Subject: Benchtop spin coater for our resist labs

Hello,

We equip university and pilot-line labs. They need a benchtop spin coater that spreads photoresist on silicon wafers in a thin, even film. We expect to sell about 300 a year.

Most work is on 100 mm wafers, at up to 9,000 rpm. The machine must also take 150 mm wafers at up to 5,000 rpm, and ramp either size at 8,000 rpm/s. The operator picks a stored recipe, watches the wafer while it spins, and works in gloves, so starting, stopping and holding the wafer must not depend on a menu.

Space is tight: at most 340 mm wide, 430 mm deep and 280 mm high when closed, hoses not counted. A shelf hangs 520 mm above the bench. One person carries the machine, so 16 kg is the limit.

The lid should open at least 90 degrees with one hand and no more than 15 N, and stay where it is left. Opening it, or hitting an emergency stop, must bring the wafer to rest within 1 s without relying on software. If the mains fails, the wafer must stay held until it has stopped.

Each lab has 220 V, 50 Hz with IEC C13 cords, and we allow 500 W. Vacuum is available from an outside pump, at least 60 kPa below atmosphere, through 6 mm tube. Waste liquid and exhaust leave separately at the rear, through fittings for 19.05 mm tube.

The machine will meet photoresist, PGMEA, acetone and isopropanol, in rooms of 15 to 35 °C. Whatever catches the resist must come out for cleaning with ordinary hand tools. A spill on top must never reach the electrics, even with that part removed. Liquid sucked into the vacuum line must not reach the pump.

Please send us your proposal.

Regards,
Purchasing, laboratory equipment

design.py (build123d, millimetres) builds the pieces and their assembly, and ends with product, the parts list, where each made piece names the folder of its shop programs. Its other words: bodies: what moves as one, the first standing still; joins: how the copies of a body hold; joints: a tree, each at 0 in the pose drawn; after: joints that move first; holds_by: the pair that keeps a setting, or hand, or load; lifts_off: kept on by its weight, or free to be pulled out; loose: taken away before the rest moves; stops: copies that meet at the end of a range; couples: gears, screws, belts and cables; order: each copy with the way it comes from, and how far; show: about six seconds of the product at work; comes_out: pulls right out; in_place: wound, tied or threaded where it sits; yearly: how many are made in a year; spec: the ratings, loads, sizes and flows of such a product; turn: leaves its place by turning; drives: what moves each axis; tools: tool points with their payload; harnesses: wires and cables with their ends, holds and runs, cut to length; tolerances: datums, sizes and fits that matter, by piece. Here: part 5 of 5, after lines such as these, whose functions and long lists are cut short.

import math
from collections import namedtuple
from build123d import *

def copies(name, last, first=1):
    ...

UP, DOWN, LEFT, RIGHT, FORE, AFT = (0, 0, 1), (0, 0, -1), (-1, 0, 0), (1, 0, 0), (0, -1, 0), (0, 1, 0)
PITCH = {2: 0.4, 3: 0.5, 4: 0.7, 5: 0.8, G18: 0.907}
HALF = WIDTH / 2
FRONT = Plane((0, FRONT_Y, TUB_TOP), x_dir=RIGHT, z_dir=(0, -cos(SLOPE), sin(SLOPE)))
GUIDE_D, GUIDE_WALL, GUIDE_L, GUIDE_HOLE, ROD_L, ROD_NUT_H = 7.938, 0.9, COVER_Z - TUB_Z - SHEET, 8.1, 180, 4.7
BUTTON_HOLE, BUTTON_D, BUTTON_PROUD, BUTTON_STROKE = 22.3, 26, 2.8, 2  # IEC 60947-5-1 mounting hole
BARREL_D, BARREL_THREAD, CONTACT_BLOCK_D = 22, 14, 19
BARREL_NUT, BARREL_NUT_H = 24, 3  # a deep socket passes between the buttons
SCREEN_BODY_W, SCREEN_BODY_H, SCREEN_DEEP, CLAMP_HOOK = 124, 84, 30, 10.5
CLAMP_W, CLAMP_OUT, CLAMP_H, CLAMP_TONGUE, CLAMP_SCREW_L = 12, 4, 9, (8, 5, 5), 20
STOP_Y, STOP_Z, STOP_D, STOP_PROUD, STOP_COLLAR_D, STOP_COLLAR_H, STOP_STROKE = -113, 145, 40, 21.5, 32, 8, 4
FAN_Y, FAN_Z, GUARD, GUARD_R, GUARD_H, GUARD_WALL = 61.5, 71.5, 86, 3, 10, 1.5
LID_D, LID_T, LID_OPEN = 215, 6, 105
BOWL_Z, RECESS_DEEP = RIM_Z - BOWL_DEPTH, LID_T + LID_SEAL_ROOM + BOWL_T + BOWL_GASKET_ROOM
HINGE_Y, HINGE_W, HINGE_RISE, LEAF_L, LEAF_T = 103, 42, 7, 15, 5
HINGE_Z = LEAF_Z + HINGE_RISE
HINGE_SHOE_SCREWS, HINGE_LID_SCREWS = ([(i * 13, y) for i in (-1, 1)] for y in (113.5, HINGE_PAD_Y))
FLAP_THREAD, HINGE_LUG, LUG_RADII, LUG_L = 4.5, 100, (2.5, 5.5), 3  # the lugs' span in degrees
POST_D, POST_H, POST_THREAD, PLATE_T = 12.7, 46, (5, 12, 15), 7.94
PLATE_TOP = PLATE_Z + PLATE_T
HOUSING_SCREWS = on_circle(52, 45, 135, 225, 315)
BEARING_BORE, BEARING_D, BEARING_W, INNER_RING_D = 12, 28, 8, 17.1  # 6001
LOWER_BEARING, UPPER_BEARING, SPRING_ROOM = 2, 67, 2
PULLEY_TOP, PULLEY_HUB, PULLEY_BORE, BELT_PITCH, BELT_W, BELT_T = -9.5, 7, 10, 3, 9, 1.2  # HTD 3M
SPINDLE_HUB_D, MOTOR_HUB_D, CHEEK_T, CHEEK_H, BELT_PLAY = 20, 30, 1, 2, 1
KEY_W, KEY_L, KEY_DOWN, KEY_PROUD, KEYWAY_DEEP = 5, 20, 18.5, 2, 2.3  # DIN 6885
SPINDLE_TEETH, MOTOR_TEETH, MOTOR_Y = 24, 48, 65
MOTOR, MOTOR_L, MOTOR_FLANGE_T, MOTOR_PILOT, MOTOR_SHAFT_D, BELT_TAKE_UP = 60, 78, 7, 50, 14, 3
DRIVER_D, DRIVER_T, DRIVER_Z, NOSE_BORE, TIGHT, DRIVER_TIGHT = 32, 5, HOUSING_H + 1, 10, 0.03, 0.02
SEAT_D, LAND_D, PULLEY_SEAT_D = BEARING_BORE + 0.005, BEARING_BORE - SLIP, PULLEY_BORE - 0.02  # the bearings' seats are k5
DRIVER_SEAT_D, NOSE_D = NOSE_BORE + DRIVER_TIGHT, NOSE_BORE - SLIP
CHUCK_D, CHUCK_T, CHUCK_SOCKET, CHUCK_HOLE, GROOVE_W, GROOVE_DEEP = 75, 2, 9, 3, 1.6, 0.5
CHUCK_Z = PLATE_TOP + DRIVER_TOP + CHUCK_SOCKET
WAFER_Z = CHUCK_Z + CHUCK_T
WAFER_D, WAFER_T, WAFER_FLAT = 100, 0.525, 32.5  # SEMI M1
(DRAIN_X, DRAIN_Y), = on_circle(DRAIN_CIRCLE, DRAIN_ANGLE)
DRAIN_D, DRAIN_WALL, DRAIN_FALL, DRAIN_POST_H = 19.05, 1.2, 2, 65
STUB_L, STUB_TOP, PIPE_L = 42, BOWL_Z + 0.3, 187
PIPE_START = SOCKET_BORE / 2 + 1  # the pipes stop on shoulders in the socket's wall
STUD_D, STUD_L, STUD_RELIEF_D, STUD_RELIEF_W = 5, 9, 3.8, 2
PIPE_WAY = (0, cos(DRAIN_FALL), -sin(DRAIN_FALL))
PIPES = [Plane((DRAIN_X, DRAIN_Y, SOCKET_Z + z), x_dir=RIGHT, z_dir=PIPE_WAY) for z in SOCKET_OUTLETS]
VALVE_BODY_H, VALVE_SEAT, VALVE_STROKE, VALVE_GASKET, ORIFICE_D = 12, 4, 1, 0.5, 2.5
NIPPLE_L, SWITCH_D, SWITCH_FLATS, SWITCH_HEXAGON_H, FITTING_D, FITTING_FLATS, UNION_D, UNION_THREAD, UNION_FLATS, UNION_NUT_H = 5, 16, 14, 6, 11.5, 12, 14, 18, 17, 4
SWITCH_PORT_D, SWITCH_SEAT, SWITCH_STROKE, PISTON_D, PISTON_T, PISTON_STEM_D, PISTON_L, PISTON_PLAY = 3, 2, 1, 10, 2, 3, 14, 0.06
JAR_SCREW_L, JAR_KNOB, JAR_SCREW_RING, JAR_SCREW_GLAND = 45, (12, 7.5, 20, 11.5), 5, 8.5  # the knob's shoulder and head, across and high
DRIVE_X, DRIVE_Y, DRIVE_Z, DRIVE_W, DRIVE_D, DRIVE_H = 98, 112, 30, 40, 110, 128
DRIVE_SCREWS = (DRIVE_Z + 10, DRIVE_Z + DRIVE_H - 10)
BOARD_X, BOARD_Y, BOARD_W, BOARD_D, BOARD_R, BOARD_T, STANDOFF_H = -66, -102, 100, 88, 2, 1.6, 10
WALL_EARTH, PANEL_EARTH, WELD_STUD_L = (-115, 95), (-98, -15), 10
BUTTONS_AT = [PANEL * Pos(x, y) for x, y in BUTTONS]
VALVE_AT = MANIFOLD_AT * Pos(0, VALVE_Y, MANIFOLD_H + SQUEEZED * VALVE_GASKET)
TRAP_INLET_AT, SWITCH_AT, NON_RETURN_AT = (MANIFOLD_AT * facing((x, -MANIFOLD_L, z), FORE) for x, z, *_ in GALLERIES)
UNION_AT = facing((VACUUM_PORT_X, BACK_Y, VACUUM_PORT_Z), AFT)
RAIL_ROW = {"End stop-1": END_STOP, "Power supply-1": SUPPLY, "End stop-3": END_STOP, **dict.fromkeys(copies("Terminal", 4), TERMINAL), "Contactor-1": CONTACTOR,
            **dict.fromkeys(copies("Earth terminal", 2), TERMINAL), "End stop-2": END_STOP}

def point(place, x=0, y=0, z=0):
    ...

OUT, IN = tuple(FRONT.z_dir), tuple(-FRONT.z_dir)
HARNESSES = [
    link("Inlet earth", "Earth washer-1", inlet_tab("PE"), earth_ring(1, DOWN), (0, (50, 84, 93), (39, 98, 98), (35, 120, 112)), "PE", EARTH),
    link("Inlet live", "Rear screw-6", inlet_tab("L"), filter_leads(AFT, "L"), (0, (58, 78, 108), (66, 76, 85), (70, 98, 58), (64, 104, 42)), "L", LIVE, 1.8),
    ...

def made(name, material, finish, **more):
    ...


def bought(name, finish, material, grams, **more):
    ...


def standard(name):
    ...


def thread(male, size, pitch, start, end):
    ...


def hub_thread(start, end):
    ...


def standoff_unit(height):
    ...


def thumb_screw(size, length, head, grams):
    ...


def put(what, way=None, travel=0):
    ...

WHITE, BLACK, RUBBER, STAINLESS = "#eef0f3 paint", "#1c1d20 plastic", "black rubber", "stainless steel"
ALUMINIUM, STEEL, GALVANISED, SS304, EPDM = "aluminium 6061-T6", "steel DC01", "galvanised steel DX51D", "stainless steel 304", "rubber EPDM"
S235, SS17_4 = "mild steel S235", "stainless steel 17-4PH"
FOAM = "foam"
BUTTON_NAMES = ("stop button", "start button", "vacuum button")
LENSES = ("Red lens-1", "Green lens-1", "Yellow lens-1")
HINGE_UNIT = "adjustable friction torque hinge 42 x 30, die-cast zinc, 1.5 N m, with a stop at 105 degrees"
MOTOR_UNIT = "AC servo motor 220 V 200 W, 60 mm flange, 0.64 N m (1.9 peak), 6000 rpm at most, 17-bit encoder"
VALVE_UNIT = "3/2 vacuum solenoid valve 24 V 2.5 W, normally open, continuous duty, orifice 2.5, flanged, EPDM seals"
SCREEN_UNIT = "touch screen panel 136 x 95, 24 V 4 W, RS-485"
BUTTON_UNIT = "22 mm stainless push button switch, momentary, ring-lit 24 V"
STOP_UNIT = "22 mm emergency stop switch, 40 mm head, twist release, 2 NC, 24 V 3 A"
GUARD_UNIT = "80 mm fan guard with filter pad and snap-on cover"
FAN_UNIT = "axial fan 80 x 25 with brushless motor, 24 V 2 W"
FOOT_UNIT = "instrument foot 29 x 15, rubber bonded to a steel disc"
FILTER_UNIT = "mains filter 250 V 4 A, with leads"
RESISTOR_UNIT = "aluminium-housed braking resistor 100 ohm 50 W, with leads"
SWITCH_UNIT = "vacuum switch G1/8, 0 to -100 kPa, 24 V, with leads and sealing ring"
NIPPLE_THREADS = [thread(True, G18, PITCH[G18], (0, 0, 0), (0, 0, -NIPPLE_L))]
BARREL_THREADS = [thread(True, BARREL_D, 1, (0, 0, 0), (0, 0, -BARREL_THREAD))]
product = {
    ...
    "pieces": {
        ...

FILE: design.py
        **made("Hinge shoe", ALUMINIUM, "black anodised aluminium"),
        **made("Handle rest", SS304, STAINLESS),
        **made("Post", ALUMINIUM, "aluminium"),
        **made("Motor plate", ALUMINIUM, "aluminium"),
        **made("Nut bar", S235, "zinc steel"),
        **made("Spindle housing", ALUMINIUM, "aluminium"),
        **made("Spindle", SS17_4, STAINLESS),
        **made("Driver", SS17_4, STAINLESS),
        **made("Drive pin", SS17_4, STAINLESS),
        **made("Bearing spacer", ALUMINIUM, "aluminium"),
        **made("Chuck", ALUMINIUM, "dark grey anodised aluminium"),
        **made("Seal block", ALUMINIUM, "aluminium"),
        **made("Manifold", ALUMINIUM, "aluminium"),
        **made("Trap jar", "PP", "white plastic"),
        **made("Trap lid", ALUMINIUM, "aluminium"),
        **made("Drain stub", SS304, STAINLESS),
        **made("Drip tray", SS304, STAINLESS),
        **made("Tray seal", FOAM, RUBBER),
        **made("Tray stub", SS304, STAINLESS),
        **made("Stub flange", SS304, STAINLESS),
        **made("Drain seal", FOAM, RUBBER),
        **made("Drain socket", SS304, STAINLESS, threads=[thread(True, STUD_D, PITCH[STUD_D], (0, 0, -STUD_RELIEF_W), (0, 0, -STUD_L))]),
        **made("Drain pipe", SS304, STAINLESS),
        **made("Drain post", ALUMINIUM, "aluminium", threads=[thread(False, STUD_D, PITCH[STUD_D], (0, 0, z), (0, 0, z + way * POST_THREAD[1])) for z, way in ((DRAIN_POST_H, -1), (0, 1))]),
        **made("Fan plate", GALVANISED, "zinc steel"),
        **made("Drive bracket", GALVANISED, "zinc steel"),
        **made("Cable stay", GALVANISED, "zinc steel"),
        **made("Controller board", "FR4", "green"),
        "Wafer": bought("silicon wafer 100 x 0.525", "chrome", "silicon", 9.6, prop=True),
        "Foot": bought(FOOT_UNIT, RUBBER, "rubber", 8),
        "Foot cap": bought(FOOT_UNIT, "black paint", "steel", 17),
        "Hinge base": bought(HINGE_UNIT, "black paint", "zinc", 27),
        "Hinge flap": bought(HINGE_UNIT, "black paint", "zinc", 33, threads=[thread(False, 4, PITCH[4], (x, y - HINGE_Y, -HINGE_RISE), (x, y - HINGE_Y, FLAP_THREAD - HINGE_RISE)) for x, y in HINGE_LID_SCREWS]),
        "Hinge pin": bought(HINGE_UNIT, STAINLESS, SS304, 5),
        "Lid magnet": {"bought": "MAGNET 4x2"},
        "Lid sensor": bought("Hall switch sensor 5 x 17, PNP, normally open, on at 9.5 mT, off at 7 mT, 24 V, with leads", BLACK, "PBT-GF30", 3),
        "Bearing inner ring": {"bought": "BEARING 6001"},  # both are 6001-2Z/C3: shielded, greased for life, with the wider clearance
        "Bearing outer ring": {"bought": "BEARING 6001"},
        "Wave spring": bought("wave spring washer 27.6 x 23.6 x 0.4, free height 3, 40 N", "steel", "spring steel", 0.5, flexible=True),
        "Circlip": bought("internal circlip DIN 472 28 x 1.2", "blackened steel", "spring steel", 2, flexible=True),
        "Rotary seal": bought("rotary shaft seal 8 x 18 x 5, EPDM with a PTFE lip", RUBBER, EPDM, 2),
        "Lip seal": bought("rotary shaft seal 12 x 24 x 5, EPDM with a PTFE lip and a wiper lip", RUBBER, EPDM, 3),
        "Spindle O-ring": {"bought": "ORING 7.5x1.5", "material": "rubber FFKM"},
        "Collar O-ring": {"bought": "ORING 31x1.5", "material": "rubber FFKM"},
        "Tray O-ring": {"bought": "ORING 54x1.5", "material": EPDM},
        "Jar O-ring": {"bought": "ORING 37x1.5", "material": EPDM},
        "Knob O-ring": {"bought": "ORING 5x1.5", "material": EPDM},
        "Demister": bought("knitted wire mesh filter ring 33.5 x 10.5 x 15, stainless", STAINLESS, SS304, 5),
        "Motor case": bought(MOTOR_UNIT, "black paint", "aluminium", 840),
        "Motor shaft": bought(MOTOR_UNIT, "steel", "steel", 60),
        "Spindle pulley": bought("timing pulley HTD 3M, 24 teeth, bore 10", "aluminium", "aluminium", 15, threads=[hub_thread(i * PULLEY_BORE / 2, i * SPINDLE_HUB_D / 2) for i in (-1, 1)]),
        "Motor pulley": bought("timing pulley HTD 3M, 48 teeth, without flanges, bore 14 with keyway", "aluminium", "aluminium", 60, threads=[hub_thread(MOTOR_SHAFT_D / 2 + KEYWAY_DEEP, MOTOR_HUB_D / 2)]),
        "Belt": bought("timing belt HTD 240-3M-9", RUBBER, "rubber CR", 6),
        "Push-in fitting": bought("push-in fitting G1/8 for 6 mm tube, stainless, with EPDM sealing rings", STAINLESS, SS304, 9, threads=NIPPLE_THREADS),
        # Its disc keeps the vacuum when the pump stops with the mains, and lies inside it
        "Non-return fitting": bought("non-return push-in fitting G1/8 for 6 mm tube, with EPDM sealing rings", "nickel", "brass", 10, threads=NIPPLE_THREADS),
        "Vacuum port": bought("push-in bulkhead union M14 x 1 for 6 mm tube", "nickel", "brass", 22, threads=[thread(True, UNION_D, 1, (0, 0, 0), (0, 0, -UNION_THREAD))]),
        "Port nut": bought("lock nut M14 x 1", "nickel", "brass", 3, threads=[thread(False, UNION_D, 1, (0, 0, 0), (0, 0, UNION_NUT_H))]),
        "Valve body": bought(VALVE_UNIT, BLACK, "PPS-GF40", 50),
        "Valve plunger": bought(VALVE_UNIT, STAINLESS, "stainless steel 430", 4),
        "Valve gasket": bought("flange gasket of the solenoid valve, EPDM 0.5", RUBBER, EPDM, 0.5),
        "Vacuum switch": bought(SWITCH_UNIT, STAINLESS, SS304, 23, threads=NIPPLE_THREADS),
        "Switch piston": bought(SWITCH_UNIT, STAINLESS, SS304, 2),
        "Grommet": bought("rubber grommet 19 x 25", RUBBER, EPDM, 2),
        "Touch screen": bought(SCREEN_UNIT, BLACK, "PC-ABS", 240),
        "Screen overlay": bought(SCREEN_UNIT, "#29323e plastic", "PET", 4),
        "Screen glass": bought(SCREEN_UNIT, "#4b4a6e plastic", "glass", 10),
        "Screen clamp": bought("panel mounting clip with M3 thread", "zinc steel", "steel", 5, threads=[thread(False, 3, 0.5, *((0, CLAMP_OUT, i * CLAMP_H / 2 - CLAMP_HOOK) for i in (1, -1)))]),
        "Button body": bought(BUTTON_UNIT, STAINLESS, SS304, 22, threads=BARREL_THREADS),
        "Button cap": bought(BUTTON_UNIT, STAINLESS, SS304, 4),
        "Red lens": bought(BUTTON_UNIT, "#c8452f plastic", "PC", 0.3),
        "Green lens": bought(BUTTON_UNIT, "#2f9a6c plastic", "PC", 0.3),
        "Yellow lens": bought(BUTTON_UNIT, "#c9a23a plastic", "PC", 0.3),
        "Button nut": bought("lock nut M22 x 1", "nickel", "brass", 3, threads=[thread(False, BARREL_D, 1, (0, 0, 0), (0, 0, BARREL_NUT_H))]),
        "Emergency stop body": bought(STOP_UNIT, STAINLESS, "aluminium", 40, threads=BARREL_THREADS),
        "Emergency stop head": bought(STOP_UNIT, "#c01f32 plastic", "PA6", 14),
        "Fan guard": bought(GUARD_UNIT, "#3e4046 plastic", "ABS", 12),
        "Guard base": bought(GUARD_UNIT, BLACK, "ABS", 11),
        "Filter pad": bought(GUARD_UNIT, "#08080a plastic", "foam", 1),
        "Fan frame": bought(FAN_UNIT, BLACK, "PBT-GF30", 50),
        "Fan rotor": bought(FAN_UNIT, BLACK, "PBT-GF30", 30),
        "Servo drive": bought("AC servo drive 220 V 200 W, RS-485, with a 24 V enable input, quick stop and dynamic brake", "dark grey plastic", "PC-ABS V0", 650,
                              threads=[thread(False, 4, 0.7, (0, 0, z - DRIVE_Z), (0, -8, z - DRIVE_Z)) for z in DRIVE_SCREWS]),
        "Mains filter": bought(FILTER_UNIT, "zinc steel", "steel", 45),
        "Filter core": bought(FILTER_UNIT, BLACK, "epoxy", 33),
        "Filter conductor": bought(FILTER_UNIT, "copper", "copper", 1),
        "Braking resistor": bought(RESISTOR_UNIT, "brass", "aluminium", 20),
        "Resistor core": bought(RESISTOR_UNIT, BLACK, "ceramic", 15),
        "DIN rail": bought("DIN rail 35 x 7.5 x 126", "zinc steel", "steel", 44),
        "End stop": bought("DIN rail end clamp", "grey plastic", "PA6 V0", 8),
        "Power supply": bought("DIN rail power supply 220 V to 24 V 1.5 A 36 W", "dark grey plastic", "PC V0", 120),
        "Terminal": bought("DIN rail terminal block 2.5 mm2, 500 V", "grey plastic", "PA6 V0", 8),
        "Earth terminal": bought("DIN rail earth terminal block 2.5 mm2", "#7fb030 plastic", "PA6 V0", 12),
        "Terminal bridge": bought("plug-in bridge for terminal blocks, 2 poles, 24 A", "red plastic", "copper", 2),
        "Tie mount": bought("self-adhesive cable tie mount 20 x 20", "white plastic", "PA6", 1),
        "Earth washer": bought("serrated lock washer DIN 6798 A 4.3", "zinc steel", "spring steel", 0.2),
        "Deck washer": bought("serrated lock washer DIN 6798 A 4.3", "zinc steel", "spring steel", 0.2),
        "Shoe washer": bought("ribbed lock washer 5.3 x 9 x 0.8", STAINLESS, "stainless spring steel 301", 0.3),
        "Lid washer": bought("nylon shoulder washer M3, flange 7 x 0.5, sleeve 3.6 x 5", "white plastic", "PA6", 0.03),
        "Lid bush": bought("nylon spacer sleeve 4.2 x 6 x 5", BLACK, "PA6", 0.08),
        "Jar screw": thumb_screw(5, JAR_SCREW_L, JAR_KNOB[2], 22),
        "Weld stud": bought("capacitor-discharge weld stud M4 x 10", STAINLESS, SS304, 1, threads=[thread(True, 4, PITCH[4], (0, 0, 1), (0, 0, WELD_STUD_L))]),
        "Contactor": bought("DIN rail contactor, 2 poles, 250 V 16 A, coil 24 V 2 W", "light grey plastic", "PA6 V0", 130),
        "Mains inlet": bought("IEC C14 mains inlet 250 V with two-pole switch and 4 A fuse, flanged", BLACK, "PA6 V0", 30),
        "Standoff": standoff_unit(STANDOFF_H),
        "Frame nut": {"bought": "CLINCH M3"},
        "Inlet nut": {"bought": "CLINCH M3"},
        "Cover nut": {"bought": "CLINCH M5"},
        "Flange nut": {"bought": "CLINCH M4"},
        "Earth stud": {"bought": "STUD M4x12"},
        "Earth nut": {"bought": "ISO4032 M4"},
        "Fan nut": {"bought": "CLINCH M4"},
        "Deck spacer": {"bought": "ISO7089 M5"},
        "Set screw": {"bought": "ISO4026 M4x5"},  # these and the housing, block, plate, post, hinge, lid and handle screws get threadlocker
        "Rear screw": standard("ISO7380 M4x8"),
        "Base screw": standard("ISO7380 M4x8"),
        "Tie rod": standard(f"ROD M5x{ROD_L}"),
        "Rod nut": standard("ISO4032 M5"),
        "Manifold screw": standard("ISO10642 M5x16"),
        "Drive screw": standard("ISO7380 M4x8"),
        "Deck screw": standard("ISO7380 M4x10"),
        "Chassis screw": standard("ISO7380 M4x6"),
        "Panel screw": standard("ISO7380 M3x6"),
        "Board screw": standard("ISO7380 M3x6"),
        "Hatch screw": standard("ISO7380 M4x8"),
        "Resistor screw": standard("ISO7380 M3x6"),
        "Inlet screw": standard("ISO7380 M3x8"),
        "Handle screw": standard("ISO7380 M3x10"),
        "Lid screw": standard("ISO7380 M4x12"),
        "Shoe screw": standard("ISO7380 M5x16"),
        "Tray screw": standard("ISO7380 M3x6"),
        "Rest screw": standard("ISO4762 M2x6"),
        "Valve screw": standard("ISO4762 M3x16"),
        "Clamp screw": standard("ISO4762 M3x20"),
        "Block screw": standard("ISO4762 M4x12"),
        "Foot screw": standard("ISO4762 M4x14"),
        "Housing screw": standard("ISO4762 M4x14"),
        "Plate screw": standard("ISO4762 M5x16"),
        "Motor screw": standard("ISO4762 M5x20"),
        "Collar screw": standard("ISO10642 M4x25"),
        "Hinge screw": standard("ISO10642 M3x12"),
        "Fan screw": standard("ISO10642 M4x35"),
        "Post screw": standard("ISO10642 M5x16"),
    },
    "bodies": {
        "frame": ["Tub-1"],
        "lid": ["Lid-1", "Hinge flap-1", "Handle-1", "Handle pad-1", "Backing plate-1",
                *[copy for name in ("Lid magnet", "Hinge pad", "Lid washer", "Lid bush", "Handle screw", "Lid screw") for copy in copies(name, 2)]],
        "spindle": ["Spindle-1", *copies("Bearing inner ring", 2), "Driver-1", *copies("Drive pin", 2), "Spindle O-ring-1", "Spindle pulley-1", *copies("Set screw", 2)],
        "chuck": ["Chuck-1"],
        "wafer": ["Wafer-1"],
        "motor rotor": ["Motor shaft-1", "Motor pulley-1", "Set screw-3"],
        "fan rotor": ["Fan rotor-1"],
        "plunger": ["Valve plunger-1"],
        "piston": ["Switch piston-1"],
        "stop head": ["Emergency stop head-1"],
        **{f"{name} cap": [f"Button cap-{k}"] for k, name in enumerate(BUTTON_NAMES, 1)},
    },
    "joins": [
        # TIG seams, ground flush
        ["Chin-1", "Tub-1", "weld"], ["Front panel-1", "Tub-1", "weld"], ["Front panel-1", "Chin-1", "weld"], ["Cover nose-1", "Cover-1", "weld"],
        ["Collar-1", "Bowl-1", "weld"], ["Drain stub-1", "Bowl-1", "weld"], ["Tray stub-1", "Drip tray-1", "weld"], ["Stub flange-1", "Tray stub-1", "weld"],
        *[[pipe, "Drain socket-1", "weld"] for pipe in copies("Drain pipe", 2)], *[[tube, "Tub-1", "weld"] for tube in copies("Guide tube", 4)],
        # Each tie rod has a nut welded on as its head
        *[[nut, rod, "weld"] for nut, rod in zip(copies("Rod nut", 4), copies("Tie rod", 4))],
        # Spot and stud welds
        ["Control frame-1", "Front panel-1", "weld"], ["Weld stud-1", "Tub-1", "weld"], ["Weld stud-2", "Tub-1", "weld"], ["Weld stud-3", "Control plate-1", "weld"],
        # Self-clinching nuts and studs
        *[[nut, "Control frame-1", "press"] for nut in copies("Frame nut", 4)],
        *[[nut, "Tub-1", "press"] for nut in copies("Flange nut", 6)],
        *[[nut, "Fan plate-1", "press"] for nut in copies("Fan nut", 4)],
        ["Earth stud-1", "Rear panel-1", "press"], ["Earth stud-2", "Rear panel-1", "press"], ["Earth stud-3", "Cover-1", "press"],
        *[[nut, "Rear panel-1", "press"] for nut in copies("Inlet nut", 2)],
        *[[nut, "Cover-1", "press"] for nut in copies("Cover nut", 4)],
        # Each bridge plugs into the spring contacts of two terminals
        ["Terminal bridge-1", "Terminal-1", "press"], ["Terminal bridge-2", "Terminal-3", "press"],
        # Press fits, glue and clips
        *[[f"Tie mount-{k}", ground, "glue"] for k, ground in enumerate(("Base plate-1", "Mains filter-1", "Power supply-1", "Tub-1", "Cover-1"), 1)],
        *[[part, "Spindle-1", "press"] for part in [*copies("Bearing inner ring", 2), "Driver-1"]], *[[pin, "Driver-1", "press"] for pin in copies("Drive pin", 2)],
        ["Rotary seal-1", "Seal block-1", "press"], ["Lip seal-1", "Spindle housing-1", "press"],
        ["Lid seal-1", "Bowl-1", "glue"], ["Bowl gasket-1", "Deck-1", "glue"], ["Tray seal-1", "Drip tray-1", "glue"], ["Drain seal-1", "Stub flange-1", "glue"],
        *[[magnet, "Handle-1", "glue"] for magnet in copies("Lid magnet", 2)], *[[sensor, "Deck-1", "glue"] for sensor in copies("Lid sensor", 2)],
        ["Screen glass-1", "Touch screen-1", "glue"], ["Screen overlay-1", "Touch screen-1", "glue"],
        *[[clamp, "Touch screen-1", "clamp"] for clamp in copies("Screen clamp", 4)],
        *[[unit, "DIN rail-1", "snap"] for unit in RAIL_ROW],  # end stops and earth terminals also bite the rail with a steel claw
    ],
    "joints": [
        {"name": "lid", "type": "hinge", "on": "frame", "moves": "lid", "at": (0, HINGE_Y, HINGE_Z), "axis": LEFT, "range": [0, LID_OPEN], "holds_by": ["Hinge base-1", "Hinge flap-1"]},
        {"name": "spindle", "type": "hinge", "on": "frame", "moves": "spindle", "at": (0, 0, PLATE_TOP), "axis": UP},
        {"name": "motor", "type": "hinge", "on": "frame", "moves": "motor rotor", "at": (0, MOTOR_Y, PLATE_TOP), "axis": UP},
        # Besides its weight, the O-ring holds the chuck, and at work the vacuum holds chuck and wafer
        {"name": "chuck lift", "type": "slide", "on": "spindle", "moves": "chuck", "at": (0, 0, CHUCK_Z), "axis": UP, "range": [0, 80], "comes_out": True, "lifts_off": True, "after": {"lid": LID_OPEN}},
        {"name": "wafer lift", "type": "slide", "on": "chuck", "moves": "wafer", "at": (0, 0, WAFER_Z), "axis": UP, "range": [0, 300], "loose": True, "after": {"lid": LID_OPEN}},
        {"name": "fan", "type": "hinge", "on": "frame", "moves": "fan rotor", "at": (-HALF, FAN_Y, FAN_Z), "axis": RIGHT},
        # The return springs of valve and switches, and the latch of the emergency stop, lie inside the bought units
        {"name": "valve", "type": "slide", "on": "frame", "moves": "plunger", "at": tuple(VALVE_AT.position), "axis": DOWN, "range": [0, VALVE_STROKE]},
        {"name": "vacuum switch", "type": "slide", "on": "frame", "moves": "piston", "at": tuple(SWITCH_AT.position), "axis": AFT, "range": [0, SWITCH_STROKE]},
        {"name": "emergency stop", "type": "turn-slide", "on": "frame", "moves": "stop head", "at": (-HALF, STOP_Y, STOP_Z), "axis": RIGHT,
         "range": {"slide": [0, STOP_STROKE], "turn": [0, 30]}, "holds_by": ["Emergency stop body-1", "Emergency stop head-1"]},
        *[{"name": name, "type": "slide", "on": "frame", "moves": f"{name} cap", "at": tuple(place.position), "axis": IN, "range": [0, BUTTON_STROKE]}
          for name, place in zip(BUTTON_NAMES, BUTTONS_AT)],
    ],
    "stops": [
        {"joint": "lid", "at": 0, "between": ["Handle-1", "Handle rest-1"]},
        {"joint": "lid", "at": LID_OPEN, "between": ["Hinge flap-1", "Hinge base-1"]},
        {"joint": "chuck lift", "at": 0, "between": ["Chuck-1", "Driver-1"]},
    ],
    # The motor drives the spindle, at exactly 48 : 24 by the teeth
    "couples": [{"follows": "motor", "drive": "spindle", "between": ["Motor pulley-1", "Spindle pulley-1"], "belt": "Belt-1"}],
    "drives": [
        # The rated torque holds to 6,000 rpm and falls to 0.18 N m at top speed, so the steepest ramp ends on the peak torque
        {"joint": "spindle", "by": ["Motor case-1", "Motor shaft-1"], "rated": 0.3, "peak": 0.9, "speed": 60000, "brake": False},
        {"joint": "fan", "by": ["Fan frame-1", "Fan rotor-1"], "rated": 0.003, "peak": 0.005, "speed": 18000, "brake": False},
        {"joint": "valve", "by": ["Valve body-1", "Valve plunger-1"], "rated": 5, "peak": 8, "speed": 100, "brake": False},
    ],
    "tools": [{"on": "Chuck-1", "at": (0, 0, WAFER_Z), "payload_kg": 0.1}],
    # The press seats of bearings and driver are drawn at the middle of their bands
    "tolerances": {"Spindle": {"features": [{"at": (d / 2, 0, z + length / 2), "size": "js5"}
                                            for d, z, length in ((SEAT_D, LOWER_BEARING, BEARING_W), (SEAT_D, UPPER_BEARING, BEARING_W), (DRIVER_SEAT_D, DRIVER_Z, DRIVER_T))]}},
    "harnesses": HARNESSES,
    "order": [
        {"group": "front", "steps": [
            put("Control frame-1"), put(copies("Frame nut", 4), IN, 10), put("Front panel-1", OUT, 40)]},
        {"group": "housing", "steps": [
            put("Tub-1"), put(copies("Flange nut", 6), FORE, 10), put(copies("Guide tube", 4), UP, 175), put("Weld stud-1", LEFT, 15), put("Weld stud-2", RIGHT, 15),
            put("Chin-1", OUT, 90), put("@front", FORE, 60)]},
        {"group": "bowl", "steps": [
            put("Bowl-1"), put("Collar-1", UP, 70), put("Drain stub-1", DOWN, 20), put("Lid seal-1", UP, 10)]},
        {"group": "tray", "steps": [
            put("Tray stub-1"), put("Stub flange-1", DOWN, 15), put("Drip tray-1", UP, 20), put("Drain seal-1", DOWN, 20), put("Tray seal-1", UP, 10)]},
        {"group": "drain", "steps": [
            put("Drain socket-1"), put(copies("Drain pipe", 2), PIPE_WAY, 20), put("Drain post-1", DOWN, 20)]},
        {"group": "cover", "steps": [
            put("Cover-1"), put(copies("Cover nut", 4), UP, 10), put("Cover nose-1", FORE, 40), put("Earth stud-3", UP, 20), put("Tie mount-5", DOWN, 40), put("Deck gasket-1", UP, 10),
            put(copies("Deck spacer", 4), UP, 10), put("Deck-1", UP, 20), put(copies("Deck washer", 4), DOWN, 50), put(copies("Deck screw", 4), DOWN, 50),
            put(copies("Lid sensor", 2), DOWN, 55), put("Handle rest-1", UP, 10), put(copies("Rest screw", 2), UP, 15), put("Bowl gasket-1", UP, 20),
            put("Earth washer-3", DOWN, 40), put("Earth nut-3", DOWN, 40)]},
        {"group": "shaft", "steps": [
            put("Spindle-1"), put(["Bearing inner ring-1", "Bearing outer ring-1"], DOWN, 60), put("Bearing spacer-1", UP, 100), put(["Bearing inner ring-2", "Bearing outer ring-2"], UP, 40)]},
        {"group": "driver", "steps": [put("Driver-1"), put(copies("Drive pin", 2), DOWN, 20)]},

        {"group": "cartridge", "steps": [
            put("Spindle housing-1"), put("Wave spring-1", DOWN, 95), put("@shaft", DOWN, 115), put("Circlip-1", DOWN, 50),
            put("Lip seal-1", UP, 30), put("@driver", UP, 25), put("Spindle O-ring-1", UP, 15)]},
        {"group": "seal", "steps": [
            put("Seal block-1"), put("Rotary seal-1", UP, 40)]},
        {"group": "drive unit", "steps": [
            put("Motor plate-1"), put("@cartridge", UP, 50),
            *[{"put": [f"Housing screw-{k}"], "path": [(0, 0, 18), (2 * x, 2 * y, 0)]} for k, (x, y) in enumerate(HOUSING_SCREWS, 1)],
            put(["Motor case-1", "Motor shaft-1"], UP, 40), put(copies("Nut bar", 2), DOWN, 40), put(copies("Motor screw", 4), UP, 80),
            put(["Spindle pulley-1", "Motor pulley-1"], DOWN, 40), put("Set screw-1", LEFT, 15), put("Set screw-2", RIGHT, 15), put("Set screw-3", RIGHT, 15),
            {"put": ["Belt-1"], "in_place": "wound"},  # looped over the small pulley's cheek, then slid up the large one
            put("@seal", DOWN, 50), put(copies("Block screw", 3), DOWN, 50), put("Push-in fitting-1", LEFT, 30)]},
        {"group": "manifold", "steps": [
            put("Manifold-1"), put("Push-in fitting-2", FORE, 15), put("Non-return fitting-1", FORE, 15), put(["Vacuum switch-1", "Switch piston-1"], FORE, 25),
            put("Valve gasket-1", UP, 20), put(["Valve body-1", "Valve plunger-1"], UP, 20), put(copies("Valve screw", 2), UP, 45)]},
        {"group": "chassis", "steps": [
            put("Base plate-1"), put(copies("Post", 4), UP, 10), put(copies("Post screw", 4), DOWN, 25),
            put("@manifold", UP, 30), put(copies("Manifold screw", 2), DOWN, 25),
            put(["Drive bracket-1", "DIN rail-1"], UP, 60), put(["Braking resistor-1", "Resistor core-1"], UP, 60), put(["Mains filter-1", "Filter core-1", *copies("Filter conductor", 2)], UP, 60),
            put(copies("Chassis screw", 6) + copies("Resistor screw", 2), UP, 40), put("Servo drive-1", UP, 140), put(copies("Drive screw", 2), AFT, 20),
            *[put(unit, UP, 70) for unit in RAIL_ROW], put(copies("Terminal bridge", 2), UP, 45), put(copies("Tie mount", 3), UP, 20),
            put(copies("Standoff", 4), UP, 15), put("Controller board-1", UP, 20), put(copies("Board screw", 4), UP, 15),
            put("@drive unit", UP, 120), put(copies("Plate screw", 4), UP, 110), put("@drain", UP, 120), put("Post screw-5", DOWN, 25),
            put(copies("Cable stay", 2), UP, 20), put(copies("Chassis screw", 10, 7), UP, 20)]},
        {"group": "controls", "steps": [
            put("Control plate-1"), put("Weld stud-3", IN, 15), put("Earth washer-6", IN, 15), put("Earth nut-6", IN, 15),
            put(["Touch screen-1", "Screen overlay-1", "Screen glass-1"], OUT, 45),
            put(copies("Screen clamp", 2), tuple(-FRONT.y_dir), 30), put(copies("Screen clamp", 4, 3), tuple(FRONT.y_dir), 30), put(copies("Clamp screw", 4), IN, 35),
            *[step for k, lens in enumerate(LENSES, 1) for step in (put([f"Button body-{k}", f"Button cap-{k}", lens], OUT, 45), put(f"Button nut-{k}", IN, 40))]]},
        {"group": "rear", "steps": [
            put("Rear panel-1"), put(copies("Earth stud", 2), AFT, 20), put(copies("Inlet nut", 2), FORE, 10),
            put("Mains inlet-1", AFT, 35), put(copies("Inlet screw", 2), AFT, 15),
            put("Vacuum port-1", AFT, 30), put("Port nut-1", FORE, 30), put(copies("Grommet", 2), AFT, 10), put("Earth washer-1", FORE, 20), put("Earth nut-1", FORE, 20)]},
        *[{"group": f"rod {k}", "steps": [put(f"Tie rod-{k}"), put(f"Rod nut-{k}", DOWN, 10)]} for k in range(1, 5)],
        {"group": "jar", "steps": [put("Trap jar-1"), put("Jar O-ring-1", UP, 10)]},
        {"group": "fan plate", "steps": [put("Fan plate-1"), put(copies("Fan nut", 4), RIGHT, 10)]},
        {"group": "handle", "steps": [put("Handle-1"), put(copies("Lid magnet", 2), DOWN, 10)]},
        {"group": "hinge", "steps": [put("Hinge shoe-1"), put(["Hinge base-1", "Hinge flap-1", "Hinge pin-1"], UP, 10), put(copies("Hinge screw", 2), UP, 25)]},
        {"group": "lid", "steps": [
            put("Lid-1"), put(copies("Lid bush", 2), UP, 10), put("Hinge pad-1", UP, 10), put("@hinge", UP, 20), put("Hinge pad-2", DOWN, 10), put("Backing plate-1", DOWN, 10),
            put("Handle pad-1", UP, 10), put("@handle", UP, 10), put(copies("Lid washer", 2), DOWN, 10), put(copies("Lid screw", 2) + copies("Handle screw", 2), DOWN, 20)]},
        put("@housing"),
        put("@chassis", AFT, 320), put(copies("Base screw", 4), DOWN, 15), put("Floor hatch-1", DOWN, 15), put(copies("Hatch screw", 4), DOWN, 15),
        *[{"put": [part], "path": [(-30, 0, 0), (0, 0, 80)]} for part in ("Earth washer-4", "Earth nut-4")],
        *[put(foot, DOWN, 15) for foot in zip(copies("Foot", 4), copies("Foot cap", 4))], put(copies("Foot screw", 4), DOWN, 25),
        {"put": ["Fan frame-1", "Fan rotor-1"], "path": [(0, -60, 0), (0, 0, 60), (20, 0, 0), (0, 0, 100)]},
        put("@fan plate", UP, 160), put("Guard base-1", LEFT, 10), put(copies("Fan screw", 4), LEFT, 40), put("Filter pad-1", LEFT, 10), put("Fan guard-1", LEFT, 15),
        put(["Emergency stop body-1", "Emergency stop head-1"], LEFT, 45), put("Button nut-4", RIGHT, 40),
        put("Tie mount-4", RIGHT, 20),
        put("@controls", OUT, 50), put(copies("Panel screw", 4), OUT, 15),
        *[{"put": [part], "path": [(20, 0, 0), (0, 25, 0), (20, 20, 0), (0, 0, 100)]} for part in ("Earth washer-5", "Earth nut-5")],
        put("@rear", AFT, 55), put(copies("Rear screw", 6), AFT, 15), *[{"put": [part], "path": [(0, -15, 0), (-28, -2, 0), (0, 0, 150)]} for part in ("Earth washer-2", "Earth nut-2")],
        {"put": ["@jar"], "path": [(0, 0, -2), (0, 50, 0)]}, put("Demister-1", UP, 20), put("Jar O-ring-2", UP, 10), put("Trap lid-1", UP, 10),
        put("Knob O-ring-1", UP, 10), put("Jar screw-1", UP, 50),
        put("Tray O-ring-1", UP, 30), put("@tray", UP, 60), put(copies("Tray screw", 3), UP, 70), put("Collar O-ring-1", UP, 70),
        put("Seam gasket-1", UP, 45), put("@cover", UP, 45),
        *[put(f"@rod {k}", DOWN, 190) for k in range(1, 5)],
        put("@bowl", UP, 120), put(copies("Collar screw", 3), UP, 85),
        put("Chuck-1", UP, 80), put("Wafer-1", UP, 60), put("@lid", UP, 20), put(copies("Shoe washer", 2), AFT, 10), put(copies("Shoe screw", 2), AFT, 25),
    ],
    "show": [
        {"move": {"lid": LID_OPEN, "valve": VALVE_STROKE}, "seconds": 0.8},
        {"move": {"chuck lift": 60, "wafer lift": 45}, "seconds": 0.6},
        {"move": {"chuck lift": 0, "wafer lift": 0}, "seconds": 0.6},
        {"move": {"vacuum button": BUTTON_STROKE, "valve": 0, "vacuum switch": SWITCH_STROKE}, "seconds": 0.2},
        {"move": {"vacuum button": 0, "spindle": 360, "fan": 720}, "seconds": 0.8},
        {"move": {"lid": 0}, "seconds": 0.8},
        {"move": {"start button": BUTTON_STROKE}, "seconds": 0.2},
        {"move": {"start button": 0, "spindle": 540, "fan": 1080}, "seconds": 0.3, "steady": True},
        {"move": {"spindle": 2700, "fan": 2880}, "seconds": 1.5, "steady": True},
        {"move": {"stop button": BUTTON_STROKE, "spindle": 2880, "fan": 3240}, "seconds": 0.3, "steady": True},
        {"move": {"stop button": 0, "valve": VALVE_STROKE, "vacuum switch": 0}, "seconds": 0.2},
    ],
    "spec": {
        "grams": 12000,
        "size": [300, 340, None],
        "volts": 220, "watts": 400, "rpm": 10000, "wafer": WAFER_D, "mbar": 200, "range_c": [15, 35],
        "vacuum": ["Chuck-1", "Spindle-1", "Seal block-1", "Manifold-1", "Trap jar-1", "Trap lid-1"],
        "wetted": ["Bowl-1", "Lid-1", "Lid seal-1", "Backing plate-1", "Collar-1", "Chuck-1", "Drain stub-1", "Drain socket-1", *copies("Drain pipe", 2),
                   "Drip tray-1", "Tray stub-1", "Spindle-1", "Rotary seal-1", "Seal block-1", *copies("Push-in fitting", 2), "Manifold-1", "Trap jar-1", "Demister-1"],
        "meets": ["photoresist", "PGMEA", "acetone", "isopropanol"],
        # The air is drawn by an outside pump, at 0.8 bar below the room's pressure
        "flows": [{"of": "air", "bar": 0.8, "in": (0, 0, CHUCK_Z + CHUCK_T / 2), "out": point(UNION_AT, z=6), "open": {"valve": 0}, "shut": {"valve": VALVE_STROKE}, "bore": 2},
                  *[{"of": medium, "bar": 0, "in": (DRAIN_X, DRAIN_Y, BOWL_Z - 2), "out": point(pipe.location, z=PIPE_START + PIPE_L - 2), "bore": bore}
                    for medium, pipe, bore in zip(("solvent", "air"), PIPES, (12, 7))]],
        "mates": [["Chuck-1", "wafer chuck 100", (0, 0, WAFER_Z), UP],
                  *[[f"Drain pipe-{k}", "tube 19.05", point(pipe.location, z=PIPE_START + PIPE_L), PIPE_WAY] for k, pipe in enumerate(PIPES, 1)]],
    },
}
